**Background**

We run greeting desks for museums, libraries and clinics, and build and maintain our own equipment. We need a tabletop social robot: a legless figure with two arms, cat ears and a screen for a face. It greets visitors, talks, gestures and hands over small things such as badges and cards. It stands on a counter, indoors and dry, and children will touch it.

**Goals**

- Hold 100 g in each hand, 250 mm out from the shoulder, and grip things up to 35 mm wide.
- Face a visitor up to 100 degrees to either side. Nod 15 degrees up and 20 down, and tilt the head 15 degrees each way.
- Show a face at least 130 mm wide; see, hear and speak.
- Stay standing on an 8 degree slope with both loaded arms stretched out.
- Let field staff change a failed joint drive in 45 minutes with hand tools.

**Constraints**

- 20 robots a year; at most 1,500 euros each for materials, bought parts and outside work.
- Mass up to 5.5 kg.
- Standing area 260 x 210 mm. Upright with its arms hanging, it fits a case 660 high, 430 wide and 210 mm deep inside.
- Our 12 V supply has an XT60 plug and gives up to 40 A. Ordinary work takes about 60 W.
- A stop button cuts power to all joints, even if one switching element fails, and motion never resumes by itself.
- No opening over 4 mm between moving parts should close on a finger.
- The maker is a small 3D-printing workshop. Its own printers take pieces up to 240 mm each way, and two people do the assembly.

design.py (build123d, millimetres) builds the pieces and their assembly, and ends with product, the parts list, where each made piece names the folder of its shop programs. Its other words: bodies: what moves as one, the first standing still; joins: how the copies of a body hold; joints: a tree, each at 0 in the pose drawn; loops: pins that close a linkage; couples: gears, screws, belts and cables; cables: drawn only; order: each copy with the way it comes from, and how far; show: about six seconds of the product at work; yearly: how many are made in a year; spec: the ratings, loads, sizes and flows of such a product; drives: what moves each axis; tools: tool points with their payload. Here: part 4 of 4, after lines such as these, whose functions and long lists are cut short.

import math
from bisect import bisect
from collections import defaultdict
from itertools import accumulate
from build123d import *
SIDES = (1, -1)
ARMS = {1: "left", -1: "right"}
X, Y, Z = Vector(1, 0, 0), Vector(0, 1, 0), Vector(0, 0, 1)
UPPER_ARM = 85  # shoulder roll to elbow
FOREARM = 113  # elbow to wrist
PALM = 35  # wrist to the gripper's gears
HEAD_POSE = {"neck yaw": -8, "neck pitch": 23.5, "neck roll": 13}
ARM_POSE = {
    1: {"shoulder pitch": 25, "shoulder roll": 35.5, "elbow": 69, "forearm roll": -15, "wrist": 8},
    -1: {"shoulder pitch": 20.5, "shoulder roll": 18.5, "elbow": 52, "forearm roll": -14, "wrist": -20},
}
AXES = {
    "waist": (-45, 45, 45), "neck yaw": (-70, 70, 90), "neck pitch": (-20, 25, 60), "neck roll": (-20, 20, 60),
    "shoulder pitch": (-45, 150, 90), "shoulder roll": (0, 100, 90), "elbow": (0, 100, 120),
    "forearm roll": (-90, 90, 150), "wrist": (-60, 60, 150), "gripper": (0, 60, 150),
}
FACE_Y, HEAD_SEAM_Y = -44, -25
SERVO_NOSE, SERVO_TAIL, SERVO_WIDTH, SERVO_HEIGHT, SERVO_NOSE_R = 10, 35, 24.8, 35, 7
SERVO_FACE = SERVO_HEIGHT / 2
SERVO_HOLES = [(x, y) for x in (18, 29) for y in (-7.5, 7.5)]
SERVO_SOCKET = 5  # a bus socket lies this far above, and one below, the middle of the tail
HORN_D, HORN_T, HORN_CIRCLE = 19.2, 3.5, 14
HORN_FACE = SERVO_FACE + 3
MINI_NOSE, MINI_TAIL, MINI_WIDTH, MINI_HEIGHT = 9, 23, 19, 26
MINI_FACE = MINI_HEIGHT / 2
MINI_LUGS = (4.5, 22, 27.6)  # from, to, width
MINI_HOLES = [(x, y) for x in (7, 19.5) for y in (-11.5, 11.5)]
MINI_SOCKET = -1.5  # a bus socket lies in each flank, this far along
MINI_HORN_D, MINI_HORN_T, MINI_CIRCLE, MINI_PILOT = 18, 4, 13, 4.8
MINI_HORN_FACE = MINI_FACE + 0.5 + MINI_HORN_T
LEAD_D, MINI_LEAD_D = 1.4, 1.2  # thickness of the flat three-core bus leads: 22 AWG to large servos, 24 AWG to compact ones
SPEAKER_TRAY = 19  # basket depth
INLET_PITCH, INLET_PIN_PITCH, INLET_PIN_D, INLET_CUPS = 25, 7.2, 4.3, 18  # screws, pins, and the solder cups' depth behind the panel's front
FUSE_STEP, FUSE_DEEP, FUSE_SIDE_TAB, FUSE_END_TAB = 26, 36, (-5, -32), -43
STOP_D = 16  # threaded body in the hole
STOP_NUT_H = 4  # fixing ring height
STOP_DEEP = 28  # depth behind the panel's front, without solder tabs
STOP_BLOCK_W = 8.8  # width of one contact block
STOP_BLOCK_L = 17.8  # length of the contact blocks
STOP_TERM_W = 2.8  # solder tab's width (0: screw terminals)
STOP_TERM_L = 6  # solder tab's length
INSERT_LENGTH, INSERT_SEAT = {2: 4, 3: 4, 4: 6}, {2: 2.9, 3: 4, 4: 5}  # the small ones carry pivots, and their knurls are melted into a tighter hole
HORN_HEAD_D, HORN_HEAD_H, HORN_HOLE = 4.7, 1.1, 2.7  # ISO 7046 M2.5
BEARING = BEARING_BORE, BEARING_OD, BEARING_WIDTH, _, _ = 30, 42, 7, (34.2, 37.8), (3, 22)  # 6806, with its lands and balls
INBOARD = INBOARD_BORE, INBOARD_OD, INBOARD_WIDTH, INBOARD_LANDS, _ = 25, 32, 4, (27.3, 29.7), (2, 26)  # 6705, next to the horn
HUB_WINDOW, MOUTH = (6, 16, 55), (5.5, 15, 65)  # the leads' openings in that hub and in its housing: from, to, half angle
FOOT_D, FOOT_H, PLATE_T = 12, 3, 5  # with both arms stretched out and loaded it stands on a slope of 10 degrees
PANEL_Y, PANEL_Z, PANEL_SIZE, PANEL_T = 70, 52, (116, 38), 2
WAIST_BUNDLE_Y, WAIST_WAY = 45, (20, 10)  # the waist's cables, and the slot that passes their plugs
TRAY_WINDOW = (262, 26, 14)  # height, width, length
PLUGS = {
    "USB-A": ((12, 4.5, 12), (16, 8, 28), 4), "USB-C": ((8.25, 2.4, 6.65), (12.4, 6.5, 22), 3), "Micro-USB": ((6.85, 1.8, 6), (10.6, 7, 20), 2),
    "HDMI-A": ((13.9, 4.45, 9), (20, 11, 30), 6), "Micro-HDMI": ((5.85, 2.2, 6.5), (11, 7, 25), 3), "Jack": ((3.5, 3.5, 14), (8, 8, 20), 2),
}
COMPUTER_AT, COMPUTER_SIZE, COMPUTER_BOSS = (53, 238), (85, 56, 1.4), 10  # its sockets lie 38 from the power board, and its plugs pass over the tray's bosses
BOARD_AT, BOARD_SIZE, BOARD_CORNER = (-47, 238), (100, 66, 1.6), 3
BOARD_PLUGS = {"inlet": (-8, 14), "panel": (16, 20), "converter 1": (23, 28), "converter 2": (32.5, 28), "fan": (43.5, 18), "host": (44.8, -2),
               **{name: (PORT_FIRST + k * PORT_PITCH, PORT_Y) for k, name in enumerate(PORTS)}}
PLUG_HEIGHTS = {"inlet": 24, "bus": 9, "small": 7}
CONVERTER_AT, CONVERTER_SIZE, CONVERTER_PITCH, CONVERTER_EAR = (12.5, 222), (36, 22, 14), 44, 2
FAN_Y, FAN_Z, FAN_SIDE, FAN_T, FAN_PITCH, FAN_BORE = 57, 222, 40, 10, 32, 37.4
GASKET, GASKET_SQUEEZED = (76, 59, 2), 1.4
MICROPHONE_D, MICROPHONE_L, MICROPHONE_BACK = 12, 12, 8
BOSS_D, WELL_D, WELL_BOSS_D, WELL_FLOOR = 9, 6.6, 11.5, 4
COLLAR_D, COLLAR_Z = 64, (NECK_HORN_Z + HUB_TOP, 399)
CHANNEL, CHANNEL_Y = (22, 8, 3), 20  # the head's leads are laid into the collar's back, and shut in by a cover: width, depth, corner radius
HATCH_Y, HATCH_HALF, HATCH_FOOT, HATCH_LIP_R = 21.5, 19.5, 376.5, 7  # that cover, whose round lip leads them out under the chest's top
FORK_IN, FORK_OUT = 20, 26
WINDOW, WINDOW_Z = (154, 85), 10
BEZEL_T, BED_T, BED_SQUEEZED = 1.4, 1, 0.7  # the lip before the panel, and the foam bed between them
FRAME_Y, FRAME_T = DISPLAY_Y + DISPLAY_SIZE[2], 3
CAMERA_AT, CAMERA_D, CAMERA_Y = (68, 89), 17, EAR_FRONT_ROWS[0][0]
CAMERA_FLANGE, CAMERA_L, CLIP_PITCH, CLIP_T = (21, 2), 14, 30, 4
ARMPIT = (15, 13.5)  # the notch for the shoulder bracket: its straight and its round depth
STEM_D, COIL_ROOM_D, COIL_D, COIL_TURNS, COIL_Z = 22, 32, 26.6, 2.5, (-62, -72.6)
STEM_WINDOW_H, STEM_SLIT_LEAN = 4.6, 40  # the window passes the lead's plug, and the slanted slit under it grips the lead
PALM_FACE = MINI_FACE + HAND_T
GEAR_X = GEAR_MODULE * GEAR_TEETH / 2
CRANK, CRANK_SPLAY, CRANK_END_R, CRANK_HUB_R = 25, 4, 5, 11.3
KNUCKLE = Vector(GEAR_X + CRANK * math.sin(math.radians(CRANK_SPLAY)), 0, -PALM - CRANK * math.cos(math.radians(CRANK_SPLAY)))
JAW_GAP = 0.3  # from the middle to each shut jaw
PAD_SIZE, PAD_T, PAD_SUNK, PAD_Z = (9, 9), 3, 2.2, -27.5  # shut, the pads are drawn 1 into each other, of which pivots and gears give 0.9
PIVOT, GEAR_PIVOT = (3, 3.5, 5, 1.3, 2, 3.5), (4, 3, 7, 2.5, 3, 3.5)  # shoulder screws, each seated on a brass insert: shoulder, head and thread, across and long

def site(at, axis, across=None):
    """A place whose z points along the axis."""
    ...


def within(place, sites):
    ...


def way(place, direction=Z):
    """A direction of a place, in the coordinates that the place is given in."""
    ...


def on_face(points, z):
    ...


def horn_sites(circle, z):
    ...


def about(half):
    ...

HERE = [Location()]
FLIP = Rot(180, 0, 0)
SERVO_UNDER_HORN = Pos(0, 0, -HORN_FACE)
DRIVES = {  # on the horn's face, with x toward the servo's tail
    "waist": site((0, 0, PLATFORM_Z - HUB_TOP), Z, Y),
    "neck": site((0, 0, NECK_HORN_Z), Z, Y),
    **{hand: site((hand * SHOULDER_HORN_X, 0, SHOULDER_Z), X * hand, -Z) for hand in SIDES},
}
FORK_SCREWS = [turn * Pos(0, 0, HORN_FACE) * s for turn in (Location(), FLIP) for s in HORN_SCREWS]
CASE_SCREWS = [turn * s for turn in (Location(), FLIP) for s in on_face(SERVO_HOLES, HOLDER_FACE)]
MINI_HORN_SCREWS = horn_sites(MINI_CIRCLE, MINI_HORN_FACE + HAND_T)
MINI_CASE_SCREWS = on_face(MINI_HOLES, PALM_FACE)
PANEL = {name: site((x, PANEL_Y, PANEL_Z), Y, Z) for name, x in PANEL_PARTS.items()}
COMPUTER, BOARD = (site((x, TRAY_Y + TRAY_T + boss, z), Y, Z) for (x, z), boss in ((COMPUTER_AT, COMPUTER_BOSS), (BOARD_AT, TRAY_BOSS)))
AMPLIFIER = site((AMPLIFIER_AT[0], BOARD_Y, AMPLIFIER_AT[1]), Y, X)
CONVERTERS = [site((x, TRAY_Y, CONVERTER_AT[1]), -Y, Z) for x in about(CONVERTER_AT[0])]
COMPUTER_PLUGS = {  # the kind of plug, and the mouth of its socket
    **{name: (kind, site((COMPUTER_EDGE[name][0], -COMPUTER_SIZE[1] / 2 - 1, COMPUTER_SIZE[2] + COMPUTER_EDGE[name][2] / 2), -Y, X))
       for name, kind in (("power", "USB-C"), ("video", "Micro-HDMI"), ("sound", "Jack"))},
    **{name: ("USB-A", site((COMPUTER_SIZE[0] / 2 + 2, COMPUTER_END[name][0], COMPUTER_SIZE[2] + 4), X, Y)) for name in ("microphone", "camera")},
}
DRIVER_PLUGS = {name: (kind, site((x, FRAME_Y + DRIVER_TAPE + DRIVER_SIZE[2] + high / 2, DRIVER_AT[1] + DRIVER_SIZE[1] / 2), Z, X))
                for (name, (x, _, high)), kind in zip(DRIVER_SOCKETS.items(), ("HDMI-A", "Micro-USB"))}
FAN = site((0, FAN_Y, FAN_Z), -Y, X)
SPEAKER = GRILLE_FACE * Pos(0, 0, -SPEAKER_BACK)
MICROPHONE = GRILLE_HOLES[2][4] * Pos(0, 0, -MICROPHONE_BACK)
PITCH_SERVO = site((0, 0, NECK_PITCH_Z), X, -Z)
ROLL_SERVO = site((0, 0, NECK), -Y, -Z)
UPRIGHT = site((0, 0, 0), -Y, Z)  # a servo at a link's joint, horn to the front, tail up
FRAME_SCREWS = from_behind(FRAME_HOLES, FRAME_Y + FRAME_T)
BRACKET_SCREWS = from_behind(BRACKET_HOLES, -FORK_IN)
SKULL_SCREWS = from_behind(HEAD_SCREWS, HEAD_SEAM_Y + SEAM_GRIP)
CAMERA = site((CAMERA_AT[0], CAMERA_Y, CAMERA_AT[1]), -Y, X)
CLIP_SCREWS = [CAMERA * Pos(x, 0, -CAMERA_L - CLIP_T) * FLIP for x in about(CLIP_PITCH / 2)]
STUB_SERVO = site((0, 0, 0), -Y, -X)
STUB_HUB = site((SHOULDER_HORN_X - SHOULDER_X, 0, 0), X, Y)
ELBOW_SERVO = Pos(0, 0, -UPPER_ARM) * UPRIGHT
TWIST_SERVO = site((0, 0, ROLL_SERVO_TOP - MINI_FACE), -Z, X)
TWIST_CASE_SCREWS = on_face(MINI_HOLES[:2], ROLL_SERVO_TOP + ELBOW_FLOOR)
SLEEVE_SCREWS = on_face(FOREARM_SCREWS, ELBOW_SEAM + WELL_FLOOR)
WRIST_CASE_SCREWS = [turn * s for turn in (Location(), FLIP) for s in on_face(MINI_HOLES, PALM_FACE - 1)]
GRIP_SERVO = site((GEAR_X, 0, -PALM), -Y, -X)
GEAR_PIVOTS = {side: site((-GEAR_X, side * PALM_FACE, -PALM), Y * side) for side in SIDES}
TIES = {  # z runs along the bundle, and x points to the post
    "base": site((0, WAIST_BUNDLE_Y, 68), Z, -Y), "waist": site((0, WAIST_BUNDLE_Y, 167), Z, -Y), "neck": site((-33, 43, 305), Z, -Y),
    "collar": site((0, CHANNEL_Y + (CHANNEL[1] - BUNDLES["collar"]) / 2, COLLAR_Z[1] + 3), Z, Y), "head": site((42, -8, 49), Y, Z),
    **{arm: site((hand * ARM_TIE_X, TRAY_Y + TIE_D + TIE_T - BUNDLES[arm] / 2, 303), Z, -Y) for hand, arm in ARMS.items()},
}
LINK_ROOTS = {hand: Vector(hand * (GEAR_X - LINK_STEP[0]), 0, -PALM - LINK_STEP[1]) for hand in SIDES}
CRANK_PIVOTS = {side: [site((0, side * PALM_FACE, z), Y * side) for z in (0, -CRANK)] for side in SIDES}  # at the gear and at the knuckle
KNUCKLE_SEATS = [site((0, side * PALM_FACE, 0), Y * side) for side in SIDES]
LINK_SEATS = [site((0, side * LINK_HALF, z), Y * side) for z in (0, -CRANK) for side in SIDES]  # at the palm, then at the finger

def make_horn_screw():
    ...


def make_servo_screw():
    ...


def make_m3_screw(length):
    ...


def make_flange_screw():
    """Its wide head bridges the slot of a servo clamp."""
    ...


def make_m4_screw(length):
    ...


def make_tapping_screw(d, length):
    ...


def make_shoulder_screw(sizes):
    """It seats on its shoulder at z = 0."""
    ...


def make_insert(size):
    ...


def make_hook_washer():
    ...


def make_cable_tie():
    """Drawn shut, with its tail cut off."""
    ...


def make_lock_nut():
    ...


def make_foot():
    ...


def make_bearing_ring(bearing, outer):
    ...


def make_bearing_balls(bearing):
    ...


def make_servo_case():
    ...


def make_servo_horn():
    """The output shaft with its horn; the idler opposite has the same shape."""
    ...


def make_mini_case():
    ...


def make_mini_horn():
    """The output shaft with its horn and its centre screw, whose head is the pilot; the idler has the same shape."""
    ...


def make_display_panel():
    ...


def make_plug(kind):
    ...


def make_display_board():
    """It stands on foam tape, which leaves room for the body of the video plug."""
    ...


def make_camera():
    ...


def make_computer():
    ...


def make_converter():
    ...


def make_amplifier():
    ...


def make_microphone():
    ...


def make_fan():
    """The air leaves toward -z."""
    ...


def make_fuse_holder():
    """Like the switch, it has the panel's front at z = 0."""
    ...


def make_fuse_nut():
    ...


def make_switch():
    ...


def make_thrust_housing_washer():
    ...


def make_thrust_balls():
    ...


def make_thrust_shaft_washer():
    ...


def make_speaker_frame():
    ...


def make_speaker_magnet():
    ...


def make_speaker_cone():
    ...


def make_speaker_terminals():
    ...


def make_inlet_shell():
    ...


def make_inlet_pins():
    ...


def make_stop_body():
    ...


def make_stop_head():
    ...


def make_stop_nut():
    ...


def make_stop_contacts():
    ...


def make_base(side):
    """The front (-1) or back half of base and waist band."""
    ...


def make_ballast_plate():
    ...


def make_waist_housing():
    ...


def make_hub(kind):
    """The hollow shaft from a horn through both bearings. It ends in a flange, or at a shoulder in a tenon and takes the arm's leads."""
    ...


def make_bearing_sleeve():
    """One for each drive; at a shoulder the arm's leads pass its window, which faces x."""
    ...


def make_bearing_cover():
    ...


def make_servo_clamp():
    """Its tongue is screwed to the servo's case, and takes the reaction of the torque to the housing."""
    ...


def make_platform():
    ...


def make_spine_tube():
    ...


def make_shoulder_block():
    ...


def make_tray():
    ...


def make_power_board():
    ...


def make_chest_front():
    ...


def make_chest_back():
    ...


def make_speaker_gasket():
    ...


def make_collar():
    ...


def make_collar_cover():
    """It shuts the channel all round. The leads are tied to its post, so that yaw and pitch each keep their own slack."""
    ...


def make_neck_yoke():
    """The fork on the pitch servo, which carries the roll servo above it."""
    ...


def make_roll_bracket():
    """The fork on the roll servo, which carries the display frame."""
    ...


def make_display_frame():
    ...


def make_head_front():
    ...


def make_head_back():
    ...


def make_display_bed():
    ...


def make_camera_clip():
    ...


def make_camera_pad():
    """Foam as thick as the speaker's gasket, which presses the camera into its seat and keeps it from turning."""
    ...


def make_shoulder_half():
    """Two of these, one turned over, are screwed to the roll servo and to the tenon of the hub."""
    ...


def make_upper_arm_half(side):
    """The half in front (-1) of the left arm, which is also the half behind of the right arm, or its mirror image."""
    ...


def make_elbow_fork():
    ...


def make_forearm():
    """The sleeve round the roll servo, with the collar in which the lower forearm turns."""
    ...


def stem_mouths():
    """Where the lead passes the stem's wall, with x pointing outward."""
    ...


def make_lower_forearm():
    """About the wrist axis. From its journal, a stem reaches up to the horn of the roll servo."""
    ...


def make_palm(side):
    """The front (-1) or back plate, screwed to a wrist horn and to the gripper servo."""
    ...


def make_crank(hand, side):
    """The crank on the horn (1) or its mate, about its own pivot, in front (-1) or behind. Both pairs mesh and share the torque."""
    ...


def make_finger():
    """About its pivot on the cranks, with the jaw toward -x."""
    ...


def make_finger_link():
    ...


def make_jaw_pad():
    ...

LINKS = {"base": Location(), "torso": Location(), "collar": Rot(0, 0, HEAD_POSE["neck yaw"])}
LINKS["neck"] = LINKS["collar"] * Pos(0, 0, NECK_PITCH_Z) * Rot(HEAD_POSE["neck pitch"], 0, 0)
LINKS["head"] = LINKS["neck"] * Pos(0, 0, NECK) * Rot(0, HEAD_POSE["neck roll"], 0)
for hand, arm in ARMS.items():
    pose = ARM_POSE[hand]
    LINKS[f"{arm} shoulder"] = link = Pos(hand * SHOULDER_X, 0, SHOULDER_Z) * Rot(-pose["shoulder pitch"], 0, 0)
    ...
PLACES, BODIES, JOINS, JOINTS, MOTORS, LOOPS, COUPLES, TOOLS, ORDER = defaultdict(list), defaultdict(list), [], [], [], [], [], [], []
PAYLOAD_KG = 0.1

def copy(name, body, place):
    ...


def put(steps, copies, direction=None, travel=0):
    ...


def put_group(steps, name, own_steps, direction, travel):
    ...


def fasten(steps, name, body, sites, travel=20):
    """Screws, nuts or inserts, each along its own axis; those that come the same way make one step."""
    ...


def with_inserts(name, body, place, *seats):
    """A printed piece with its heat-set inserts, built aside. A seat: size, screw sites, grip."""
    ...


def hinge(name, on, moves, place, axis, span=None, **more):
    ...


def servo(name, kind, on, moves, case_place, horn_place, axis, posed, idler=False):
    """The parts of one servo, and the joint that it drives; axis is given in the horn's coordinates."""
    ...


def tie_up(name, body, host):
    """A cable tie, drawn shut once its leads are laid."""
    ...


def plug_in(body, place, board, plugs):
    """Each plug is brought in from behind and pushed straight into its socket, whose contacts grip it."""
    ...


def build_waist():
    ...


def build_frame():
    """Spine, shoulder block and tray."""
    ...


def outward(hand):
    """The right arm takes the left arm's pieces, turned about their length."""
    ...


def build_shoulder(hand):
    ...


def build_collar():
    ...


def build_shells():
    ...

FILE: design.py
def build_hand(steps, hand):
    arm = ARMS[hand]
    body, palm = f"{arm} palm", LINKS[f"{arm} palm"]
    back, down = way(palm, Y), way(palm, -Z)
    splay = {side: Rot(0, -side * CRANK_SPLAY, 0) for side in SIDES}
    pivots = {side: palm * Pos(side * GEAR_X, 0, -PALM) * splay[side] for side in SIDES}
    drive, idle, rear = (f"{arm} {name} crank" for name in ("drive", "idle", "rear"))
    for side, name in ((-1, "Palm front"), (1, "Palm back")):
        face = Location() if side < 0 else FLIP
        _, own = with_inserts(name, body, palm, (3, [GEAR_PIVOTS[side]], 0))
        put_group(steps, f"{arm} {name.lower()}", own, way(palm, Y * side), 35)
        fasten(steps, "Servo screw", body, within(palm * UPRIGHT * face, MINI_HORN_SCREWS))
        if side < 0:
            put(steps, servo(f"{arm} gripper", "compact", body, drive, palm * GRIP_SERVO, pivots[1] * UPRIGHT, Z, 0, True), back, 45)
        fasten(steps, "Servo screw", body, within(palm * GRIP_SERVO * face, MINI_CASE_SCREWS))
    hinge(idle, body, idle, pivots[-1], Y, list(AXES["gripper"][:2]))
    hinge(rear, body, rear, pivots[-1], Y, list(AXES["gripper"][:2]))
    swing = [-AXES["gripper"][1], 0]
    for side, role in ((1, "drive"), (-1, "idle")):
        link, finger = f"{arm} {role} link", f"{arm} {role} finger"
        root, knuckle = palm * Pos(LINK_ROOTS[side]) * splay[side], palm * Pos(side * KNUCKLE.X, 0, KNUCKLE.Z) * outward(side)
        tip = root * Pos(0, 0, -CRANK)
        _, own = with_inserts("Finger link", link, root, (2, LINK_SEATS, 0))
        put_group(steps, link, own, down, 20)
        fasten(steps, "Pivot screw", link, within(root, LINK_SEATS[:2]))
        jaw, own = with_inserts("Finger", finger, knuckle, (2, KNUCKLE_SEATS, 0))
        JOINS.append([put(own, [copy("Jaw pad", finger, knuckle * site((JAW_GAP + PAD_SUNK - KNUCKLE.X, 0, PAD_Z), -X, Y))], way(knuckle, -X), 10), jaw, "glue"])
        put_group(steps, finger, own, down, 30)
        fasten(steps, "Pivot screw", link, within(root, LINK_SEATS[2:]))
        hinge(link, body, link, root, Y * -side, list(AXES["gripper"][:2]))
        hinge(finger, f"{arm} {role} crank", finger, palm * Pos(side * KNUCKLE.X, 0, KNUCKLE.Z), Y * -side, swing)
        LOOPS.append({"between": [link, finger], "at": tip.position, "axis": back})
    TOOLS.append({"on": jaw, "at": (palm * Pos(-JAW_GAP - PAD_SUNK, 0, KNUCKLE.Z + PAD_Z)).position, "payload_kg": PAYLOAD_KG})
    for s, names, idle_body in ((-1, ("Drive gear crank", "Idle gear crank"), idle), (1, ("Rear drive crank", "Rear idle crank"), rear)):
        out, knuckle = way(palm, Y * s), CRANK_PIVOTS[s][1]
        driver = put(steps, [copy(names[0], drive, pivots[1])], out, 15)
        fasten(steps, "Servo screw", drive, within(pivots[1] * UPRIGHT * (Location() if s < 0 else FLIP), MINI_HORN_SCREWS))
        fasten(steps, "Pivot screw", f"{arm} drive finger", [pivots[1] * knuckle])
        follower = put(steps, [copy(names[1], idle_body, pivots[-1])], out, 15)
        fasten(steps, "Gear pivot screw", body, [palm * GEAR_PIVOTS[s]])
        fasten(steps, "Pivot screw", f"{arm} idle finger", [pivots[-1] * knuckle])
        COUPLES.append({"follows": idle_body, "drive": f"{arm} gripper", "ratio": 1, "between": [follower, driver]})
    LOOPS.append({"between": [rear, f"{arm} idle finger"], "at": (pivots[-1] * Pos(0, PALM_FACE + 2, -CRANK)).position, "axis": back})


def build_arm(hand):
    arm, pose = ARMS[hand], ARM_POSE[hand]
    upper, fore, lower, palm = (f"{arm} {name}" for name in ("upper arm", "forearm", "lower forearm", "palm"))
    link = LINKS[upper]
    for side in (-1, 1):
        screws = slice(0, 4) if side < 0 else slice(4, 8)
        put(ORDER, [copy("Upper arm half A" if side * hand < 0 else "Upper arm half B", upper, link * outward(hand))], way(link, Y * side), 30)
        fasten(ORDER, "Horn screw", upper, within(link * UPRIGHT, FORK_SCREWS[screws]))
        if side < 0:
            put(ORDER, servo(f"{arm} elbow", "large", upper, fore, link * ELBOW_SERVO, LINKS[fore] * UPRIGHT, Z * -hand, pose["elbow"], True), way(link, Y), 45)
        fasten(ORDER, "Servo screw", upper, within(link * ELBOW_SERVO, CASE_SCREWS[screws]))
    steps, link, wrist = [], LINKS[fore] * outward(hand), LINKS[lower]
    down, horn = way(link, -Z), wrist * Pos(0, 0, FOREARM) * TWIST_SERVO
    put(steps, [copy("Elbow fork", fore, link)])
    put(steps, servo(f"{arm} forearm roll", "compact", fore, lower, link * TWIST_SERVO, horn, -Z, pose["forearm roll"]), down, 15)
    fasten(steps, "Servo screw", fore, within(link, TWIST_CASE_SCREWS), 50)
    put(steps, [copy("Forearm", fore, link)], down, 40)
    fasten(steps, "Tapping screw 2.2x9.5", fore, within(link, SLEEVE_SCREWS), 50)
    put(steps, [copy("Lower forearm", lower, wrist)], down, 25)
    fasten(steps, "Servo screw", lower, within(horn, MINI_HORN_SCREWS), 70)
    put(steps, servo(f"{arm} wrist", "compact", lower, palm, wrist * UPRIGHT, LINKS[palm] * UPRIGHT, Z * -hand, pose["wrist"], True), down, 45)
    fasten(steps, "Servo screw", lower, within(wrist * UPRIGHT, WRIST_CASE_SCREWS))
    build_hand(steps, hand)
    put_group(ORDER, fore, steps, down, 32)
    fasten(ORDER, "Horn screw", fore, within(LINKS[fore] * UPRIGHT, FORK_SCREWS))


def build_head():
    neck, head = LINKS["neck"], LINKS["head"]
    put(ORDER, [copy("Neck yoke", "neck", neck)], way(neck), 30)
    fasten(ORDER, "Horn screw", "neck", within(neck * site((0, 0, 0), X, Z), FORK_SCREWS))
    put(ORDER, servo("neck roll", "large", "neck", "head", neck * ROLL_SERVO, head * UPRIGHT, -Z, HEAD_POSE["neck roll"], True), way(neck), 50)
    fasten(ORDER, "Servo screw", "neck", within(neck * ROLL_SERVO, CASE_SCREWS))
    put(ORDER, [copy("Roll bracket", "head", head)], way(head), 30)
    fasten(ORDER, "Horn screw", "head", within(head * UPRIGHT, FORK_SCREWS))
    behind = way(head, Y)
    front, steps = with_inserts("Head front", "head", head, (3, FRAME_SCREWS, FRAME_T), (3, SKULL_SCREWS, WELL_FLOOR))
    put(steps, [copy("Camera", "head", head * CAMERA)], behind, 25)
    own, seat = [], head * CAMERA * Pos(0, 0, -CAMERA_L) * FLIP
    clip = put(own, [copy("Camera clip", "head", seat)])
    JOINS.append([put(own, [copy("Camera pad", "head", seat * Pos(0, 0, GASKET_SQUEEZED - GASKET[2]))], -behind, 10), clip, "glue"])
    put_group(steps, "camera clip", own, behind, 15)
    fasten(steps, "Tapping screw 2.2x9.5", "head", within(head, CLIP_SCREWS))
    bed = copy("Display bed", "head", head * site((0, FACE_Y + BEZEL_T, WINDOW_Z), Y, X))
    JOINS.append([put(steps, [bed], behind, 25), front, "glue"])
    display = [copy("Display", "head", head), copy("Display board", "head", head)]
    put(steps, display, behind, 25)
    JOINS.extend([[*display, "glue"], [display[0], bed, "glue"]])  # the board comes taped to its panel, and the bed is foam tape
    _, own = with_inserts("Display frame", "head", head, (3, BRACKET_SCREWS, FORK_OUT - FORK_IN))
    put_group(steps, "display frame", own, behind, 20)
    fasten(steps, "Screw M3x8", "head", within(head, FRAME_SCREWS))
    put_group(ORDER, "face", steps, -behind, 30)
    fasten(ORDER, "Screw M3x10", "head", within(head, BRACKET_SCREWS))
    plug_in("head", head, "Display board", DRIVER_PLUGS)
    tie_up("head", "head", "Display frame")
    put(ORDER, [copy("Head back", "head", head)], behind, 75)
    fasten(ORDER, "Screw M3x8", "head", within(head, SKULL_SCREWS), 70)


build_waist()
build_frame()
for hand in ARMS:
    build_shoulder(hand)
build_collar()
build_shells()
for hand in ARMS:
    build_arm(hand)
build_head()


CABLES = []
BEND = 3.4  # a bend's radius, in thicknesses of its lead
SUPPLY_D, CORE_D, PAIR_D = 4, 1.2, 1.4  # a 12 AWG silicone core, a thin core, a flat 22 AWG pair or ribbon
USB_D, VIDEO_D = 2, 3.2  # a thin USB lead, a slim round HDMI lead
RED, BLACK = "red rubber", "black rubber"
WORLD = Location()


def corners_of(runs):
    """A run: body, place, and its corners in that place. A corner may name the radius of its bend as a fourth number."""
    bodies, corners, radii = zip(*((body, (place * Pos(*corner[:3])).position, corner[3:]) for body, place, *own in runs for corner in own))
    return bodies, corners, radii, [(b - a).normalized() for a, b in zip(corners, corners[1:])]


def cable(d, finish, *runs):
    """A lead along straight lines with round bends between them."""
    bodies, corners, radii, ways = corners_of(runs)
    through = [[bodies[0], corners[0], ways[0]]]
    for body, corner, radius, into, out in zip(bodies[1:], corners[1:], radii[1:], ways, ways[1:]):
        reach = max([BEND * d, *radius]) * math.tan(math.radians(into.get_angle(out)) / 2)
        through += [[body, corner - into * reach, into], [body, corner + out * reach, out]] if reach > 0.01 else [[body, corner, out]]
    CABLES.append({"d": d, "finish": finish, "through": through + [[bodies[-1], corners[-1], ways[-1]]]})


def abreast(offset, thickest, *runs):
    """The runs of one lead of a bundle, a corner each: it keeps beside the bundle's middle, and bends like its thickest lead."""
    bodies, corners, _, ways = corners_of(runs)
    offset = Vector(offset)
    beside = [(bodies[0], WORLD, tuple(corners[0] + offset))]
    for body, corner, into, out in zip(bodies[1:], corners[1:], ways, ways[1:] + ways[-1:]):
        offset -= into * (offset.dot(into + out) / into.dot(into + out))
        beside.append((body, WORLD, (*(corner + offset), BEND * thickest * (corner != corners[-1]))))
        offset -= out * offset.dot(out)
    return beside


def cores(finishes, step, *runs):
    """Thin cores that run side by side, a step apart."""
    for k, finish in enumerate(finishes):
        shift = Pos(step * ((len(finishes) - 1) / 2 - k))
        cable(CORE_D, finish, *((body, shift * place, *own) for body, place, *own in runs))


def backward(*runs):
    return [(body, place, *own[::-1]) for body, place, *own in runs[::-1]]


def plug(name, kind, rise, pin=(0, 0)):
    """The run out of a plug of the power board, to that height above it."""
    return "torso", BOARD * Pos(*BOARD_PLUGS[name]) * Pos(*pin), (0, 0, BOARD_SIZE[2] + PLUG_HEIGHTS[kind]), (0, 0, rise)


def moulded(body, place, kind_and_mouth, out):
    """The run out of the end of a moulded plug."""
    kind, mouth = kind_and_mouth
    return body, place * mouth * Pos(0, 0, PLUGS[kind][1][2]), (0, 0, 0), (0, 0, out)


def socket(body, servo_place, side, out):
    """The run out of one of a large servo's sockets."""
    return body, servo_place, (SERVO_TAIL - 4, 0, side * SERVO_SOCKET), (SERVO_TAIL + out, 0, side * SERVO_SOCKET)


def mini_socket(body, servo_place, side, out):
    return body, servo_place, (MINI_SOCKET, side * (MINI_WIDTH / 2 - 3), 0), (MINI_SOCKET, side * (MINI_WIDTH / 2 + out), 0)


def through_waist(x, y, foot):
    """The runs up through the base's tie, in a bow that the waist's turn draws out, and through the platform to the tie above it."""
    middle = Pos(0, WAIST_BUNDLE_Y)
    return abreast((x, y, 0), SUPPLY_D, ("base", middle, (0, 0, foot), (0, 0, 82), (26, 0, 108)), ("torso", middle, (0, 0, 134), (0, 0, 179), (-16, 4, 189)))


def wire_supply():
    """The leads from the rear panel hang in loops, so that the base's back can be held aside."""
    inlet, fuse, switch, stop = (PANEL[name] for name in ("inlet", "fuse", "switch", "stop"))
    pin, low = INLET_PIN_PITCH / 2, 30
    cable(SUPPLY_D, RED, ("base", inlet, (pin, 0, -INLET_CUPS), (pin, 0, FUSE_SIDE_TAB[1])), ("base", fuse, (pin - 1.6, *FUSE_SIDE_TAB)))
    cable(SUPPLY_D, RED, ("base", fuse, (0, 0, FUSE_END_TAB), (0, 0, -58)), ("base", WORLD, (62, 12, low), (62, WAIST_BUNDLE_Y, low)),
          *through_waist(2.05, 1, low)[:-1], ("torso", WORLD, (-29.4, 55, 198)), *backward(plug("inlet", "inlet", 40.5, (0, pin))))
    cable(SUPPLY_D, BLACK, ("base", inlet, (-pin, 0, -INLET_CUPS), (-pin, 0, -58), (-35, 0, -58)),
          *through_waist(-2.05, 1, 17)[:-1], ("torso", WORLD, (-36.6, 54.5, 197)), *backward(plug("inlet", "inlet", 40.5, (0, -pin))))
    tab = STOP_BLOCK_L / 2 - 0.8 * STOP_TERM_W
    starts = [("base", switch, (x, 0, -20), (x, 0, -33 - x / 3), (x - 5, -10 - x / 3, -33 - x / 3), (-24, -10 - x / 3, -33 - x / 3)) for x in (0, 7)]
    starts += [("base", stop, (x, y, -STOP_DEEP - STOP_TERM_L), (x, y, x / 3 - 42), (x / 2 + y / 6 - 19, y - 12, x / 3 - 42), (x / 2 + y / 6 - 19, y - 12, x / 3 - 28))
               for x in about(STOP_BLOCK_W / 2) for y in about(tab)]
    for k, (start, (x, y)) in enumerate(zip(starts, ((2.85, -1.7), (1.4, -1.75), (0, -0.9), (-0.7, -3.1), (-1.4, -1.75), (-2.85, -1.7)))):
        lane = -44 - 1.5 * k
        cable(PAIR_D if k < 2 else CORE_D, (RED, BLACK)[k % 2], start, *through_waist(x, y, 28 + 1.5 * k), ("torso", WORLD, (lane, 47, 208 - k), (lane, 47, 247.75 + 2.5 * k)),
              *backward(plug("panel", "small", 30.5, (2.5 * k - 6.25, 0))))
    cable(LEAD_D, BLACK, socket("base", DRIVES["waist"] * SERVO_UNDER_HORN, -1, 6.4), *through_waist(0.7, -3.1, low)[2:], ("torso", WORLD, (-50, 38, 196)),
          *backward(plug("waist", "bus", 18)))


def wire_tray():
    window = TRAY_WINDOW[0]
    end, top = CONVERTER_SIZE[0] / 2, COMPUTER_SIZE[2]
    power, sound, microphone = (moulded("torso", COMPUTER, COMPUTER_PLUGS[name], 7.5) for name in ("power", "sound", "microphone"))
    for name, converter, x, z in (("converter 1", CONVERTERS[0], -9, window - 2), ("converter 2", CONVERTERS[1], -3, window)):
        cable(PAIR_D, RED, plug(name, "small", 14), ("torso", WORLD, (x, 30.5, z), (x, -0.5, z)), ("torso", converter, (end + 7, 6, 8), (end, 6, 8)))
    cable(USB_D, BLACK, ("torso", CONVERTERS[1], (-end, 8, 8), (-end - 26, 8, 8)), ("torso", WORLD, (-5.5, 23.5, 178)), *backward(power))
    cable(PAIR_D, RED, ("torso", CONVERTERS[0], (end, -8, 8), (end + 7, -8, 8)), ("torso", WORLD, (0, -0.5, window - 4), (0, 32, window - 4)),
          ("torso", AMPLIFIER, (-3, -6, 15.5), (-3, -6, 7)))
    cable(PAIR_D, BLACK, sound, ("torso", WORLD, (-3.5, 36, 251)), ("torso", AMPLIFIER, (3, -6, 19), (3, -6, 7)))
    cores((RED, BLACK), X * 6, ("torso", AMPLIFIER, (0, 8.5, 4), (0, 19, 4)), ("torso", WORLD, (0, -14, window + 1), (0, -44, 247)),
          ("torso", SPEAKER, (0, -38, -SPEAKER_TRAY - 1.2), (0, -29, -SPEAKER_TRAY - 1.2)))
    cable(USB_D, BLACK, ("torso", MICROPHONE, (0, 0, -MICROPHONE_L), (0, 0, -MICROPHONE_L - 10)), ("torso", WORLD, (4, -16, 254), (10, 0, window + 3), (10, 42, window + 3)),
          ("torso", WORLD, (34, 42, 290), (34, 42, 318)), *backward(microphone))
    cable(PAIR_D, BLACK, plug("host", "small", 28), ("torso", WORLD, (-24, 47, 284), (14, 47, 256)), ("torso", COMPUTER, (-24, 24.5, 18), (-24, 24.5, top + 8.5)))
    # The fan's lead lies in a loop, long enough to plug it in while the chest's back is held aside
    cores((RED, BLACK), Z * -2.5, plug("fan", "small", 24), ("torso", WORLD, (-24, 52, 272), (44, 52, 262), (56, 46, 204), (32, 51, 204)), ("torso", FAN, (30, 6, 6), (FAN_SIDE / 2, 6, 6)))


def wire_neck():
    """The head's leads hang in a loop behind the shoulder block, and rise through the channel in the collar's back."""
    collar, neck, head, end = LINKS["collar"], LINKS["neck"], LINKS["head"], CONVERTER_SIZE[0] / 2
    video, power = (backward(moulded("head", head, DRIVER_PLUGS[name], out)) for name, out in (("video", 11), ("power", 20)))
    knee = HATCH_FOOT + 4

    def to_head(x, y):
        """Past the collar's tie the bundle lies in a bow, which pitch and roll draw out."""
        return abreast((x, y, 0), VIDEO_D, ("torso", TIES["neck"], (0, 0, -10), (0, 0, 22)), ("torso", WORLD, (40, 48, 327), (40, 38, 353)),
                       ("collar", collar, (4, CHANNEL_Y + 17, knee - 17), (0, CHANNEL_Y, knee), (0, CHANNEL_Y, COLLAR_Z[1] + 9)),
                       ("neck", neck, (4, 27.5, 14), (20, 26, 34)), ("head", head, (64, 20, 8)), ("head", head * TIES["head"], (0, 0, 26), (0, 0, -9)))

    cable(LEAD_D, BLACK, plug("neck yaw", "bus", 26), ("torso", WORLD, (-56, 50, 280), (-12, 52, 296)), *backward(socket("torso", DRIVES["neck"] * SERVO_UNDER_HORN, -1, 17)))
    cable(LEAD_D, BLACK, plug("neck pitch", "bus", 24), ("torso", WORLD, (-52, 43, 278)), *to_head(-2.6, -1)[:5],
          ("collar", collar, (5, 20, COLLAR_Z[0] + 6)), *backward(socket("collar", collar * PITCH_SERVO, 1, 5)))
    cable(LEAD_D, BLACK, plug("neck roll", "bus", 22), ("torso", WORLD, (-54, 41, 281)), *to_head(-1.6, -2.3)[:7],
          ("neck", neck, (-2, 27, 4), (0, 24, 16.5)), *backward(socket("neck", neck * ROLL_SERVO, 1, 6.5)))
    cable(VIDEO_D, BLACK, moulded("torso", COMPUTER, COMPUTER_PLUGS["video"], 11.5), ("torso", WORLD, (-16, 37.5, 252), (-16, 38, 272)), *to_head(0, 0), *video)
    cable(PAIR_D, RED, ("torso", CONVERTERS[0], (end, 0, 8), (end + 26, 0, 8)), ("torso", WORLD, (-7, 12, 266), (-7, 45, 266), (-33, 46, 284)), *to_head(0.3, 2.4), *power)
    cable(USB_D, BLACK, moulded("torso", COMPUTER, COMPUTER_PLUGS["camera"], 7.5), ("torso", WORLD, (52, 46, 318), (52, 47, 288), (-20, 46, 286)), *to_head(2.4, -1.2),
          ("head", head, (58, -19, 54), (CAMERA_AT[0], -17, 68)), ("head", head * CAMERA, (0, -7, -CAMERA_L - 7), (0, -7, -CAMERA_L)))


def wire_arm(hand):
    """Pitch servo, roll servo, elbow servo and the hand's chain each have a lead of their own from the board."""
    arm = ARMS[hand]
    shoulder, upper, fore, lower, palm = (f"{arm} {name}" for name in ("shoulder", "upper arm", "forearm", "lower forearm", "palm"))
    stub, arm_link, sleeve, journal = (LINKS[name] * outward(hand) for name in (shoulder, upper, fore, lower))
    roll, elbow, twist, wrist = stub * STUB_SERVO, arm_link * ELBOW_SERVO, sleeve * TWIST_SERVO, LINKS[lower] * UPRIGHT
    flank, side, tie = SERVO_WIDTH / 2 + 1.4, MINI_LUGS[2] / 2 + 1.7, TIES[arm].position
    window, beside_tie = STUB_HUB.position.X + sum(HUB_WINDOW[:2]) / 2, hand * 60 + 2

    def from_board(port, k):
        across = [(-50, 41, 238 + 1.6 * k), (tie.X - 6 - 1.6 * k, 41, 238 + 1.6 * k)] if hand > 0 else []
        return plug(f"{arm} {port}", "bus", 24.5 if hand > 0 else 24 - 2.5 * k), ("torso", WORLD, *across)

    def into_hub(x, y):
        """Through the tie, in a loop that the shoulder's swing draws out, and by the hub's window into its bore."""
        return abreast((x, y, 0), LEAD_D + 0.6, ("torso", Pos(tie), (0, 23, -14), (0, 0, -8), (0, 0, 11), (hand * 28, -4, 13)), ("torso", WORLD, (hand * 97, 22, 340)),
                       (shoulder, stub, (window, hand * 11, -8), (window, 0, 0), (window + 14, 0, 0)))

    cable(LEAD_D, BLACK, *from_board("pitch", 3 if hand > 0 else 0), ("torso", WORLD, (beside_tie, 40, 292), (beside_tie, 14, 303)),
          *backward(socket("torso", DRIVES[hand] * SERVO_UNDER_HORN, -1, 20)))
    cable(LEAD_D, BLACK, *from_board("roll", 2 if hand > 0 else 1), *into_hub(0, 1), *backward(socket(shoulder, roll, hand, 8)))
    past_roll = lambda y: ((shoulder, stub, (-SERVO_TAIL - 9, y, 0), (-SERVO_TAIL - 3, y, -flank), (10, y, -flank)), (upper, arm_link, (0, y, -ARMPIT[0] - 10), (0, y, -37.5)))
    cable(LEAD_D, BLACK, *from_board("elbow", 1 if hand > 0 else 2), *into_hub(-0.8, -0.5), *past_roll(2.2),
          (upper, arm_link, (-9, 20, -37), (9, 20, -39)), *backward(socket(upper, elbow, 1, 8)))
    # The hand's lead has a plug and socket in the hollow of the elbow fork, so that the forearm comes off
    cable(MINI_LEAD_D, BLACK, *from_board("hand", 0 if hand > 0 else 3), *into_hub(0.8, -0.5), *past_roll(-2.2),
          (upper, arm_link * Pos(0, 0, -UPPER_ARM), (2, -19, SERVO_TAIL + 7), (10, -19, SERVO_TAIL + 4), (10, 0, SERVO_TAIL + 5), (flank, 0, SERVO_TAIL - 1), (flank, 0, -7), (6, 0, -14)),
          (fore, sleeve, (7, 0, -17.5), (MINI_SOCKET, -14.5, -24)), *backward(mini_socket(fore, twist, 1, 5)))
    # The lead to wrist and gripper: down the forearm's slit, round the stem, and through the stem's slit. Its cores are parted beyond both slits.
    count, (top, foot), lean = round(6 * COIL_TURNS) - 1, COIL_Z, stem_mouths()[1] * Rot(0, 0, -STEM_SLIT_LEAN)
    coil = [(fore if k < count / 2 else lower, sleeve * Rot(0, 0, 125 + 60 * k),
             (COIL_D / 2 / math.cos(math.pi / 6), 0, top + (foot - top) * (k + 0.5) / (count + 0.5), (COIL_D / 2 - 1) * (k > 0))) for k in range(count)]
    cable(MINI_LEAD_D, BLACK, mini_socket(fore, twist, -1, (COIL_D - MINI_WIDTH) / 2), (fore, sleeve, (MINI_SOCKET, COIL_D / 2, top)), *coil,
          (lower, journal * Pos(0, 0, FOREARM + foot) * lean, (4.8, 0, 0), (-8, 0, 0)),
          (lower, LINKS[lower], (0, 0, MINI_TAIL + 3), (-side, 0, MINI_TAIL + 3)), *backward(mini_socket(lower, wrist, 1, side - MINI_WIDTH / 2)))
    cores([BLACK] * 3, way(LINKS[lower], Y) * 1.3, mini_socket(lower, wrist, -1, 15), (palm, LINKS[palm], (26, 0, -19)),
          *backward(mini_socket(palm, LINKS[palm] * GRIP_SERVO, -1, 6)))


wire_supply()
wire_tray()
wire_neck()
for hand in ARMS:
    wire_arm(hand)

# ---- Materials and finishes
WHITE, GREY = "#f3efe9 plastic", "#c9cbcd plastic"
PRINTED = {
    WHITE: ["Base front", "Base back", "Collar", "Collar cover", "Neck yoke", "Head front", "Head back", "Shoulder half", "Upper arm half A", "Upper arm half B",
            "Elbow fork", "Forearm", "Lower forearm", "Palm front", "Palm back", "Drive gear crank", "Idle gear crank", "Rear drive crank",
            "Rear idle crank", "Finger", "Finger link"],
    GREY: ["Waist housing", "Waist platform", "Waist hub", "Bearing hub", "Shoulder hub", "Bearing cover", "Servo clamp", "Shoulder block", "Tray", "Roll bracket",
           "Display frame", "Camera clip"],
}
LARGE_SERVO = "serial bus servo 45 x 25 x 35, 12 V, 2.45 N m stall, metal gears 1:345, 12-bit magnetic encoder"
COMPACT_SERVO = "compact serial bus servo 32 x 19 x 26 with side lugs, 12 V, 0.5 N m stall, metal gears, magnetic encoder"
MAIN_BEARING = "thin section bearing 30 x 42 x 7, radial, 2.9 kN"
INBOARD_BEARING = "thin section bearing 25 x 32 x 4, radial, 1.1 kN"
THRUST = "thrust ball bearing 51110, 50 x 70 x 14"
DISPLAY = "7 inch LCD display module 1024 x 600 with HDMI driver board, 5 V 2.5 W"
LOUDSPEAKER = "full-range loudspeaker 66 x 66 x 33, 4 ohm, 5 W"
CONNECTOR = "XT60E panel connector, male, 2 pins, 30 A lasting, 60 A peak"
FUSE = "panel fuse holder 12 mm with 6.3 x 32 fuse, 30 A slow"
STOP_BUTTON = "emergency stop button 16 mm, 30 mm head, twist release, 2 NC"


def made(name, material, finish):
    return {name: {"folder": name.lower().replace(" ", "_"), "material": material, "finish": finish}}


def bought(what, material, finish, grams, threads=()):
    return {"bought": what, "material": material, "finish": finish, "grams": grams} | ({"threads": list(threads)} if threads else {})


def threads(sites, d, pitch, start, end, male=False):
    return [{"male": male, "d": d, "pitch": pitch, "from": (s * Pos(0, 0, start)).position, "to": (s * Pos(0, 0, end)).position} for s in sites]


def case_threads(holes, face, depth):
    return threads([turn * s for turn in (Location(), FLIP) for s in on_face(holes, face)], 2, 0.4, 0, -depth)


HORN = bought(LARGE_SERVO, "aluminium", "aluminium", 2, threads(horn_sites(HORN_CIRCLE, HORN_FACE), 2.5, 0.45, 0, -HORN_T))
MINI_HORN = bought(COMPACT_SERVO, "aluminium", "aluminium", 2, threads(horn_sites(MINI_CIRCLE, MINI_HORN_FACE), 2, 0.4, 0, -MINI_HORN_T))
PIECES = {
    **{name: entry for finish, names in PRINTED.items() for piece in names for name, entry in made(piece, "PETG", finish).items()},
    **made("Chest front", "PA12", WHITE),  # too large for the filament printer's bed, so printed from powder
    **made("Chest back", "PA12", WHITE),
    **made("Ballast plate", "mild steel S235", "zinc steel"),
    **made("Spine tube", "aluminium 6063-T6", "aluminium"),
    **made("Bearing sleeve", "aluminium 6061-T6", "aluminium"),
    **made("Speaker gasket", "foam", "black foam"),
    **made("Display bed", "foam", "black foam"),
    **made("Camera pad", "foam", "black foam"),
    **made("Jaw pad", "rubber NBR", "white rubber"),
    **made("Power board", "FR4", "green plastic"),
    "Servo case": bought(LARGE_SERVO, "PA6-GF30", "black plastic", 52, case_threads(SERVO_HOLES, SERVO_FACE, 7)),
    "Servo horn": HORN,
    "Servo idler": HORN,
    "Compact servo case": bought(COMPACT_SERVO, "PA6-GF30", "black plastic", 21, case_threads(MINI_HOLES, MINI_FACE, 6)),
    "Compact servo horn": MINI_HORN,
    "Compact servo idler": MINI_HORN,
    "Bearing outer ring": bought(MAIN_BEARING, "bearing steel", "ground steel", 12),
    "Bearing inner ring": bought(MAIN_BEARING, "bearing steel", "ground steel", 10.2),
    "Bearing balls": bought(MAIN_BEARING, "steel balls in a brass cage", "brass", 2.8),
    "Inboard bearing outer ring": bought(INBOARD_BEARING, "bearing steel", "ground steel", 3.2),
    "Inboard bearing inner ring": bought(INBOARD_BEARING, "bearing steel", "ground steel", 2.7),
    "Inboard bearing balls": bought(INBOARD_BEARING, "steel balls in a brass cage", "brass", 1.2),
    "Thrust housing washer": bought(THRUST, "bearing steel 100Cr6", "ground steel", 59),
    "Thrust shaft washer": bought(THRUST, "bearing steel 100Cr6", "ground steel", 61),
    "Thrust balls": bought(THRUST, "bearing steel 100Cr6 balls in a pressed steel cage", "bright steel", 40),
    "Display": bought(DISPLAY, "glass", "#050505 plastic", 170),
    "Display board": bought(DISPLAY, "FR4", "blue plastic", 20),
    "Camera": bought("USB camera module 17 mm, 1080p, 5 V 1 W", "ABS", "#050505 plastic", 8),
    "Computer": bought("single-board computer Raspberry Pi 4 with heat sink, 85 x 56, 5 V 6 W", "FR4", "green plastic", 55),
    **{f"{kind} plug": bought(f"{kind} plug, straight, moulded on its lead", "PVC", "black plastic", grams) for kind, (_, _, grams) in PLUGS.items()},
    "Converter": bought("potted step-down converter 12 V to 5 V, 3 A", "ABS", "black plastic", 22),
    "Amplifier": bought("class D amplifier module 5 V 3 W", "FR4", "blue plastic", 3),
    "Microphone": bought("USB microphone capsule 12 x 12, 5 V", "aluminium", "grey plastic", 3),
    "Speaker frame": bought(LOUDSPEAKER, "zinc steel", "zinc steel", 88),
    "Speaker magnet": bought(LOUDSPEAKER, "hard ferrite", "black ferrite", 47),
    "Speaker cone": bought(LOUDSPEAKER, "paper", "black paper", 2.2) | {"flexible": True},
    "Speaker terminals": bought(LOUDSPEAKER, "tinned brass on fibre board", "tin", 0.5),
    "Fan": bought("axial fan 40 x 40 x 10, 12 V 1 W, 11 m3/h", "PBT-GF30", "black plastic", 17),
    "Inlet shell": bought(CONNECTOR, "PA6", "yellow plastic", 3),
    "Inlet pins": bought(CONNECTOR, "brass, gold plated", "brass", 3.4),
    "Fuse holder": bought(FUSE, "bakelite", "black plastic", 12, threads(HERE, 12, 1, 0, -10, male=True)),
    "Fuse holder nut": bought(FUSE, "PA6", "black plastic", 0.5, threads(HERE, 12, 1, -PANEL_T, -PANEL_T - 3)),
    "Power switch": bought("rectangular rocker switch 21 x 15, cut-out 19.2 x 13, 1-pole, 10 A", "PA6", "black plastic", 4),
    "Stop button": bought(STOP_BUTTON, "PA6", "black plastic", 5, threads(HERE, STOP_D, 1, -0.5, -9.5, male=True)),
    "Stop button head": bought(STOP_BUTTON, "PA6", "red plastic", 6),
    "Stop button nut": bought(STOP_BUTTON, "PA6", "grey plastic", 1.5, threads(HERE, STOP_D, 1, -PANEL_T, -PANEL_T - STOP_NUT_H)),
    "Stop button contacts": bought(STOP_BUTTON, "PA6", "grey plastic", 5),
    "Pivot screw": bought("low-head shoulder screw 3 x 3.5, M2, with locking patch", "stainless steel 304", "steel", 0.5, threads(HERE, PIVOT[4], 0.4, 0, -PIVOT[5], male=True)),
    "Gear pivot screw": bought("low-head shoulder screw 4 x 3, M3, with locking patch", "stainless steel 304", "steel", 1.1, threads(HERE, GEAR_PIVOT[4], 0.5, 0, -GEAR_PIVOT[5], male=True)),  # seats on its shoulder and leaves the crank free

    "Hook washer": bought("large or penny washer M4, 16 x 1.2, zinc steel", "mild steel", "zinc steel", 1.76),
    "Cable tie": bought("cable tie 2.5 x 100, nylon, 80 N", "pa66", "natural white nylon", 0.3) | {"flexible": True},
    "Horn screw": bought("countersunk screw M2.5 x 8, cross recess, ISO 7046, with locking patch", "stainless steel 304", "steel", 0.35, threads(HERE, 2.5, 0.45, -HORN_HEAD_H, -8, male=True)),
    "Servo screw": {"bought": "ISO10642 M2x8", "finish": "steel"},  # in a horn it is set with removable threadlocker, kept off the plastic
    **{f"Screw M3x{length}": {"bought": f"ISO7045 M3x{length}"} for length in (6, 8, 10, 25)},
    "Flange screw M3x8": bought("flanged button head screw M3 x 8, ISO 7380-2", "stainless steel 304", "steel", 0.7, threads(HERE, 3, 0.5, 0, -8, male=True)),
    "Screw M4x10": {"bought": "ISO7380 M4x10", "finish": "steel"},
    **{f"Bolt M4x{length}": {"bought": f"ISO7380 M4x{length}"} for length in (25, 30)},
    "Lock nut": {"bought": "ISO10511 M4"},
    **{f"Tapping screw {size}": {"bought": f"TAPPING {size}"} for size in ("2.2x6.5", "2.2x9.5", "2.9x9.5", "2.9x16")},
    **{f"Insert M{size}": {"bought": f"INSERT M{size}x{length}"} for size, length in INSERT_LENGTH.items()},
    "Foot": {"bought": f"FOOT {FOOT_D}x{FOOT_H}"},
}

SHOW = [
    {"light": True, "seconds": 0.3},
    {"move": {"neck pitch": -24, "neck roll": -13, "neck yaw": 35, "waist": 20, "left shoulder pitch": 95, "left elbow": -25, "left gripper": 55}, "seconds": 1.6},
    {"move": {"left elbow": 10, "left wrist": 30, "left forearm roll": 45, "neck roll": -22}, "seconds": 0.6},
    {"move": {"left elbow": -40, "left wrist": -35, "left forearm roll": -20, "neck roll": -13}, "seconds": 0.6},
    {"move": {"waist": -20, "neck yaw": -25, "neck pitch": -12, "left shoulder pitch": 20, "left shoulder roll": 10, "left elbow": -20, "left wrist": 0, "left gripper": 0,
              "right shoulder pitch": 55, "right shoulder roll": 15, "right elbow": -15, "right forearm roll": 60, "right wrist": 25, "right gripper": 60}, "seconds": 1.6},
    {"move": {"right gripper": 5}, "seconds": 0.5},
    {"move": {name["joint"]: 0 for name in MOTORS}, "seconds": 1.5},
]


def placed(name, piece):
    return [place * piece for place in PLACES[name]]


if __name__ == "__main__":
    assembly = Compound(children=[
        *placed("Base front", make_base(-1)),  # Base front
        *placed("Base back", make_base(1)),  # Base back
        *placed("Ballast plate", make_ballast_plate()),  # Ballast plate
        *placed("Waist housing", make_waist_housing()),  # Waist housing
        *placed("Waist platform", make_platform()),  # Waist platform
        *placed("Waist hub", make_hub("waist")),  # Waist hub
        *placed("Bearing hub", make_hub("neck")),  # Bearing hub
        *placed("Shoulder hub", make_hub("shoulder")),  # Shoulder hub
        *placed("Bearing sleeve", make_bearing_sleeve()),  # Bearing sleeve
        *placed("Bearing cover", make_bearing_cover()),  # Bearing cover
        *placed("Servo clamp", make_servo_clamp()),  # Servo clamp
        *placed("Spine tube", make_spine_tube()),  # Spine tube
        *placed("Shoulder block", make_shoulder_block()),  # Shoulder block
        *placed("Tray", make_tray()),  # Tray
        *placed("Power board", make_power_board()),  # Power board
        *placed("Chest front", make_chest_front()),  # Chest front
        *placed("Chest back", make_chest_back()),  # Chest back
        *placed("Speaker gasket", make_speaker_gasket()),  # Speaker gasket
        *placed("Collar", make_collar()),  # Collar
        *placed("Collar cover", make_collar_cover()),  # Collar cover
        *placed("Neck yoke", make_neck_yoke()),  # Neck yoke
        *placed("Roll bracket", make_roll_bracket()),  # Roll bracket
        *placed("Display frame", make_display_frame()),  # Display frame
        *placed("Head front", make_head_front()),  # Head front
        *placed("Head back", make_head_back()),  # Head back
        *placed("Display bed", make_display_bed()),  # Display bed
        *placed("Camera clip", make_camera_clip()),  # Camera clip
        *placed("Camera pad", make_camera_pad()),  # Camera pad
        *placed("Shoulder half", make_shoulder_half()),  # Shoulder half
        *placed("Upper arm half A", make_upper_arm_half(-1)),  # Upper arm half A
        *placed("Upper arm half B", make_upper_arm_half(1)),  # Upper arm half B
        *placed("Elbow fork", make_elbow_fork()),  # Elbow fork
        *placed("Forearm", make_forearm()),  # Forearm
        *placed("Lower forearm", make_lower_forearm()),  # Lower forearm
        *placed("Palm front", make_palm(-1)),  # Palm front
        *placed("Palm back", make_palm(1)),  # Palm back
        *placed("Drive gear crank", make_crank(1, -1)),  # Drive gear crank
        *placed("Idle gear crank", make_crank(-1, -1)),  # Idle gear crank
        *placed("Rear drive crank", make_crank(1, 1)),  # Rear drive crank
        *placed("Rear idle crank", make_crank(-1, 1)),  # Rear idle crank
        *placed("Finger", make_finger()),  # Finger
        *placed("Finger link", make_finger_link()),  # Finger link
        *placed("Jaw pad", make_jaw_pad()),  # Jaw pad
        *placed("Servo case", make_servo_case()),  # Servo case
        *placed("Servo horn", make_servo_horn()),  # Servo horn
        *placed("Servo idler", make_servo_horn()),  # Servo idler
        *placed("Compact servo case", make_mini_case()),  # Compact servo case
        *placed("Compact servo horn", make_mini_horn()),  # Compact servo horn
        *placed("Compact servo idler", make_mini_horn()),  # Compact servo idler
        *placed("Bearing outer ring", make_bearing_ring(BEARING, True)),  # Bearing outer ring
        *placed("Bearing inner ring", make_bearing_ring(BEARING, False)),  # Bearing inner ring
        *placed("Bearing balls", make_bearing_balls(BEARING)),  # Bearing balls
        *placed("Inboard bearing outer ring", make_bearing_ring(INBOARD, True)),  # Inboard bearing outer ring
        *placed("Inboard bearing inner ring", make_bearing_ring(INBOARD, False)),  # Inboard bearing inner ring
        *placed("Inboard bearing balls", make_bearing_balls(INBOARD)),  # Inboard bearing balls
        *placed("Thrust housing washer", make_thrust_housing_washer()),  # Thrust housing washer
        *placed("Thrust shaft washer", make_thrust_shaft_washer()),  # Thrust shaft washer
        *placed("Thrust balls", make_thrust_balls()),  # Thrust balls
        *placed("Display", make_display_panel()),  # Display
        *placed("Display board", make_display_board()),  # Display board
        *placed("Camera", make_camera()),  # Camera
        *placed("Computer", make_computer()),  # Computer
        *placed("USB-A plug", make_plug("USB-A")),  # USB-A plug
        *placed("USB-C plug", make_plug("USB-C")),  # USB-C plug
        *placed("Micro-USB plug", make_plug("Micro-USB")),  # Micro-USB plug
        *placed("HDMI-A plug", make_plug("HDMI-A")),  # HDMI-A plug
        *placed("Micro-HDMI plug", make_plug("Micro-HDMI")),  # Micro-HDMI plug
        *placed("Jack plug", make_plug("Jack")),  # Jack plug
        *placed("Converter", make_converter()),  # Converter
        *placed("Amplifier", make_amplifier()),  # Amplifier
        *placed("Microphone", make_microphone()),  # Microphone
        *placed("Speaker frame", make_speaker_frame()),  # Speaker frame
        *placed("Speaker magnet", make_speaker_magnet()),  # Speaker magnet
        *placed("Speaker terminals", make_speaker_terminals()),  # Speaker terminals
        *placed("Speaker cone", make_speaker_cone()),  # Speaker cone
        *placed("Fan", make_fan()),  # Fan
        *placed("Inlet shell", make_inlet_shell()),  # Inlet shell
        *placed("Inlet pins", make_inlet_pins()),  # Inlet pins
        *placed("Fuse holder", make_fuse_holder()),  # Fuse holder
        *placed("Fuse holder nut", make_fuse_nut()),  # Fuse holder nut
        *placed("Power switch", make_switch()),  # Power switch
        *placed("Stop button", make_stop_body()),  # Stop button
        *placed("Stop button head", make_stop_head()),  # Stop button head
        *placed("Stop button nut", make_stop_nut()),  # Stop button nut
        *placed("Stop button contacts", make_stop_contacts()),  # Stop button contacts
        *placed("Pivot screw", make_shoulder_screw(PIVOT)),  # Pivot screw
        *placed("Gear pivot screw", make_shoulder_screw(GEAR_PIVOT)),  # Gear pivot screw
        *placed("Hook washer", make_hook_washer()),  # Hook washer
        *placed("Cable tie", make_cable_tie()),  # Cable tie
        *placed("Horn screw", make_horn_screw()),  # Horn screw
        *placed("Servo screw", make_servo_screw()),  # Servo screw
        *placed("Screw M3x6", make_m3_screw(6)),  # Screw M3x6
        *placed("Screw M3x8", make_m3_screw(8)),  # Screw M3x8
        *placed("Screw M3x10", make_m3_screw(10)),  # Screw M3x10
        *placed("Screw M3x25", make_m3_screw(25)),  # Screw M3x25
        *placed("Flange screw M3x8", make_flange_screw()),  # Flange screw M3x8
        *placed("Screw M4x10", make_m4_screw(10)),  # Screw M4x10
        *placed("Bolt M4x25", make_m4_screw(25)),  # Bolt M4x25
        *placed("Bolt M4x30", make_m4_screw(30)),  # Bolt M4x30
        *placed("Lock nut", make_lock_nut()),  # Lock nut
        *placed("Tapping screw 2.2x6.5", make_tapping_screw(2.2, 6.5)),  # Tapping screw 2.2x6.5
        *placed("Tapping screw 2.2x9.5", make_tapping_screw(2.2, 9.5)),  # Tapping screw 2.2x9.5
        *placed("Tapping screw 2.9x9.5", make_tapping_screw(2.9, 9.5)),  # Tapping screw 2.9x9.5
        *placed("Tapping screw 2.9x16", make_tapping_screw(2.9, 16)),  # Tapping screw 2.9x16
        *placed("Insert M2", make_insert(2)),  # Insert M2
        *placed("Insert M3", make_insert(3)),  # Insert M3
        *placed("Insert M4", make_insert(4)),  # Insert M4
        *placed("Foot", make_foot()),  # Foot
    ])

product = {
    "name": "Cat-eared screen-face social robot",
    "yearly": 20,
    "pieces": PIECES,
    "bodies": BODIES,
    "joins": JOINS,
    "joints": JOINTS,
    "loops": LOOPS,
    "couples": COUPLES,
    "drives": MOTORS,
    "tools": TOOLS,
    # Rails
    #   12 V, 40 A: external supply > XT60E inlet > 30 A slow fuse > two 12 AWG cores through the waist > XT60 plug of the power board
    #   12 V servo rail, 40 A: that rail through the board's soft-start transistors and its relay; twelve keyed 3 A bus plugs, each with a 3 A fuse
    #   12 V auxiliary rail, 3 A: that rail > 3 A fuse > power switch > hold-up diode and capacitor; it feeds the converters, the fan and the relay's coil
    #   5 V, 3 A: converter 1, for display and amplifier
    #   5 V, 3 A: converter 2, for the computer and through its USB sockets for camera and microphone
    #   3.3 V, 0.08 A: the board's regulator, for its bus buffers and its latch
    # Each servo holds its own driver and encoder, and has no brake. Stall current: 2.7 A large, 0.8 A compact. A bus lead carries 12 V, ground and data.
    # The neck's three servos and both elbows run with their torque limit set to the lasting 0.8 N m, and both grippers with theirs
    # set to the lasting 0.17 N m, as chin, elbows and jaws can close on a finger.
    # Both arms level and loaded, with computer and display, take about 5 A. All servos at stall take 31.8 A, and with the auxiliary rail 33.7 A.
    #   waist, neck yaw, neck pitch and neck roll, and each arm's pitch, roll and elbow plug > its own servo (22 AWG, 2.7 A)
    #   each arm's hand plug > forearm roll > wrist > gripper (24 AWG, 2.4 A)
    # Stop button: two opening contacts > four cores through the waist > panel plug; one drops the relay, the other blocks the transistors.
    #   Either cuts all sixteen servos. The stop is latched until the computer, which stays on and reads it, arms the rail anew
    # Power switch: two 22 AWG cores through the waist > panel plug.  Fan: 12 V, 0.1 A > two cores > fan plug
    # Bus, arming and read-back: the computer's header > eight-core ribbon > host plug
    # Display: round HDMI lead and 5 V pair through the collar's channel.  Camera: USB the same way.  Microphone: USB
    # Speaker: two cores from the amplifier, which takes the computer's sound output
    "cables": CABLES,
    "order": ORDER,
    "show": SHOW,
    "spec": {"grams": 4800, "volts": 12, "watts": 60},
}
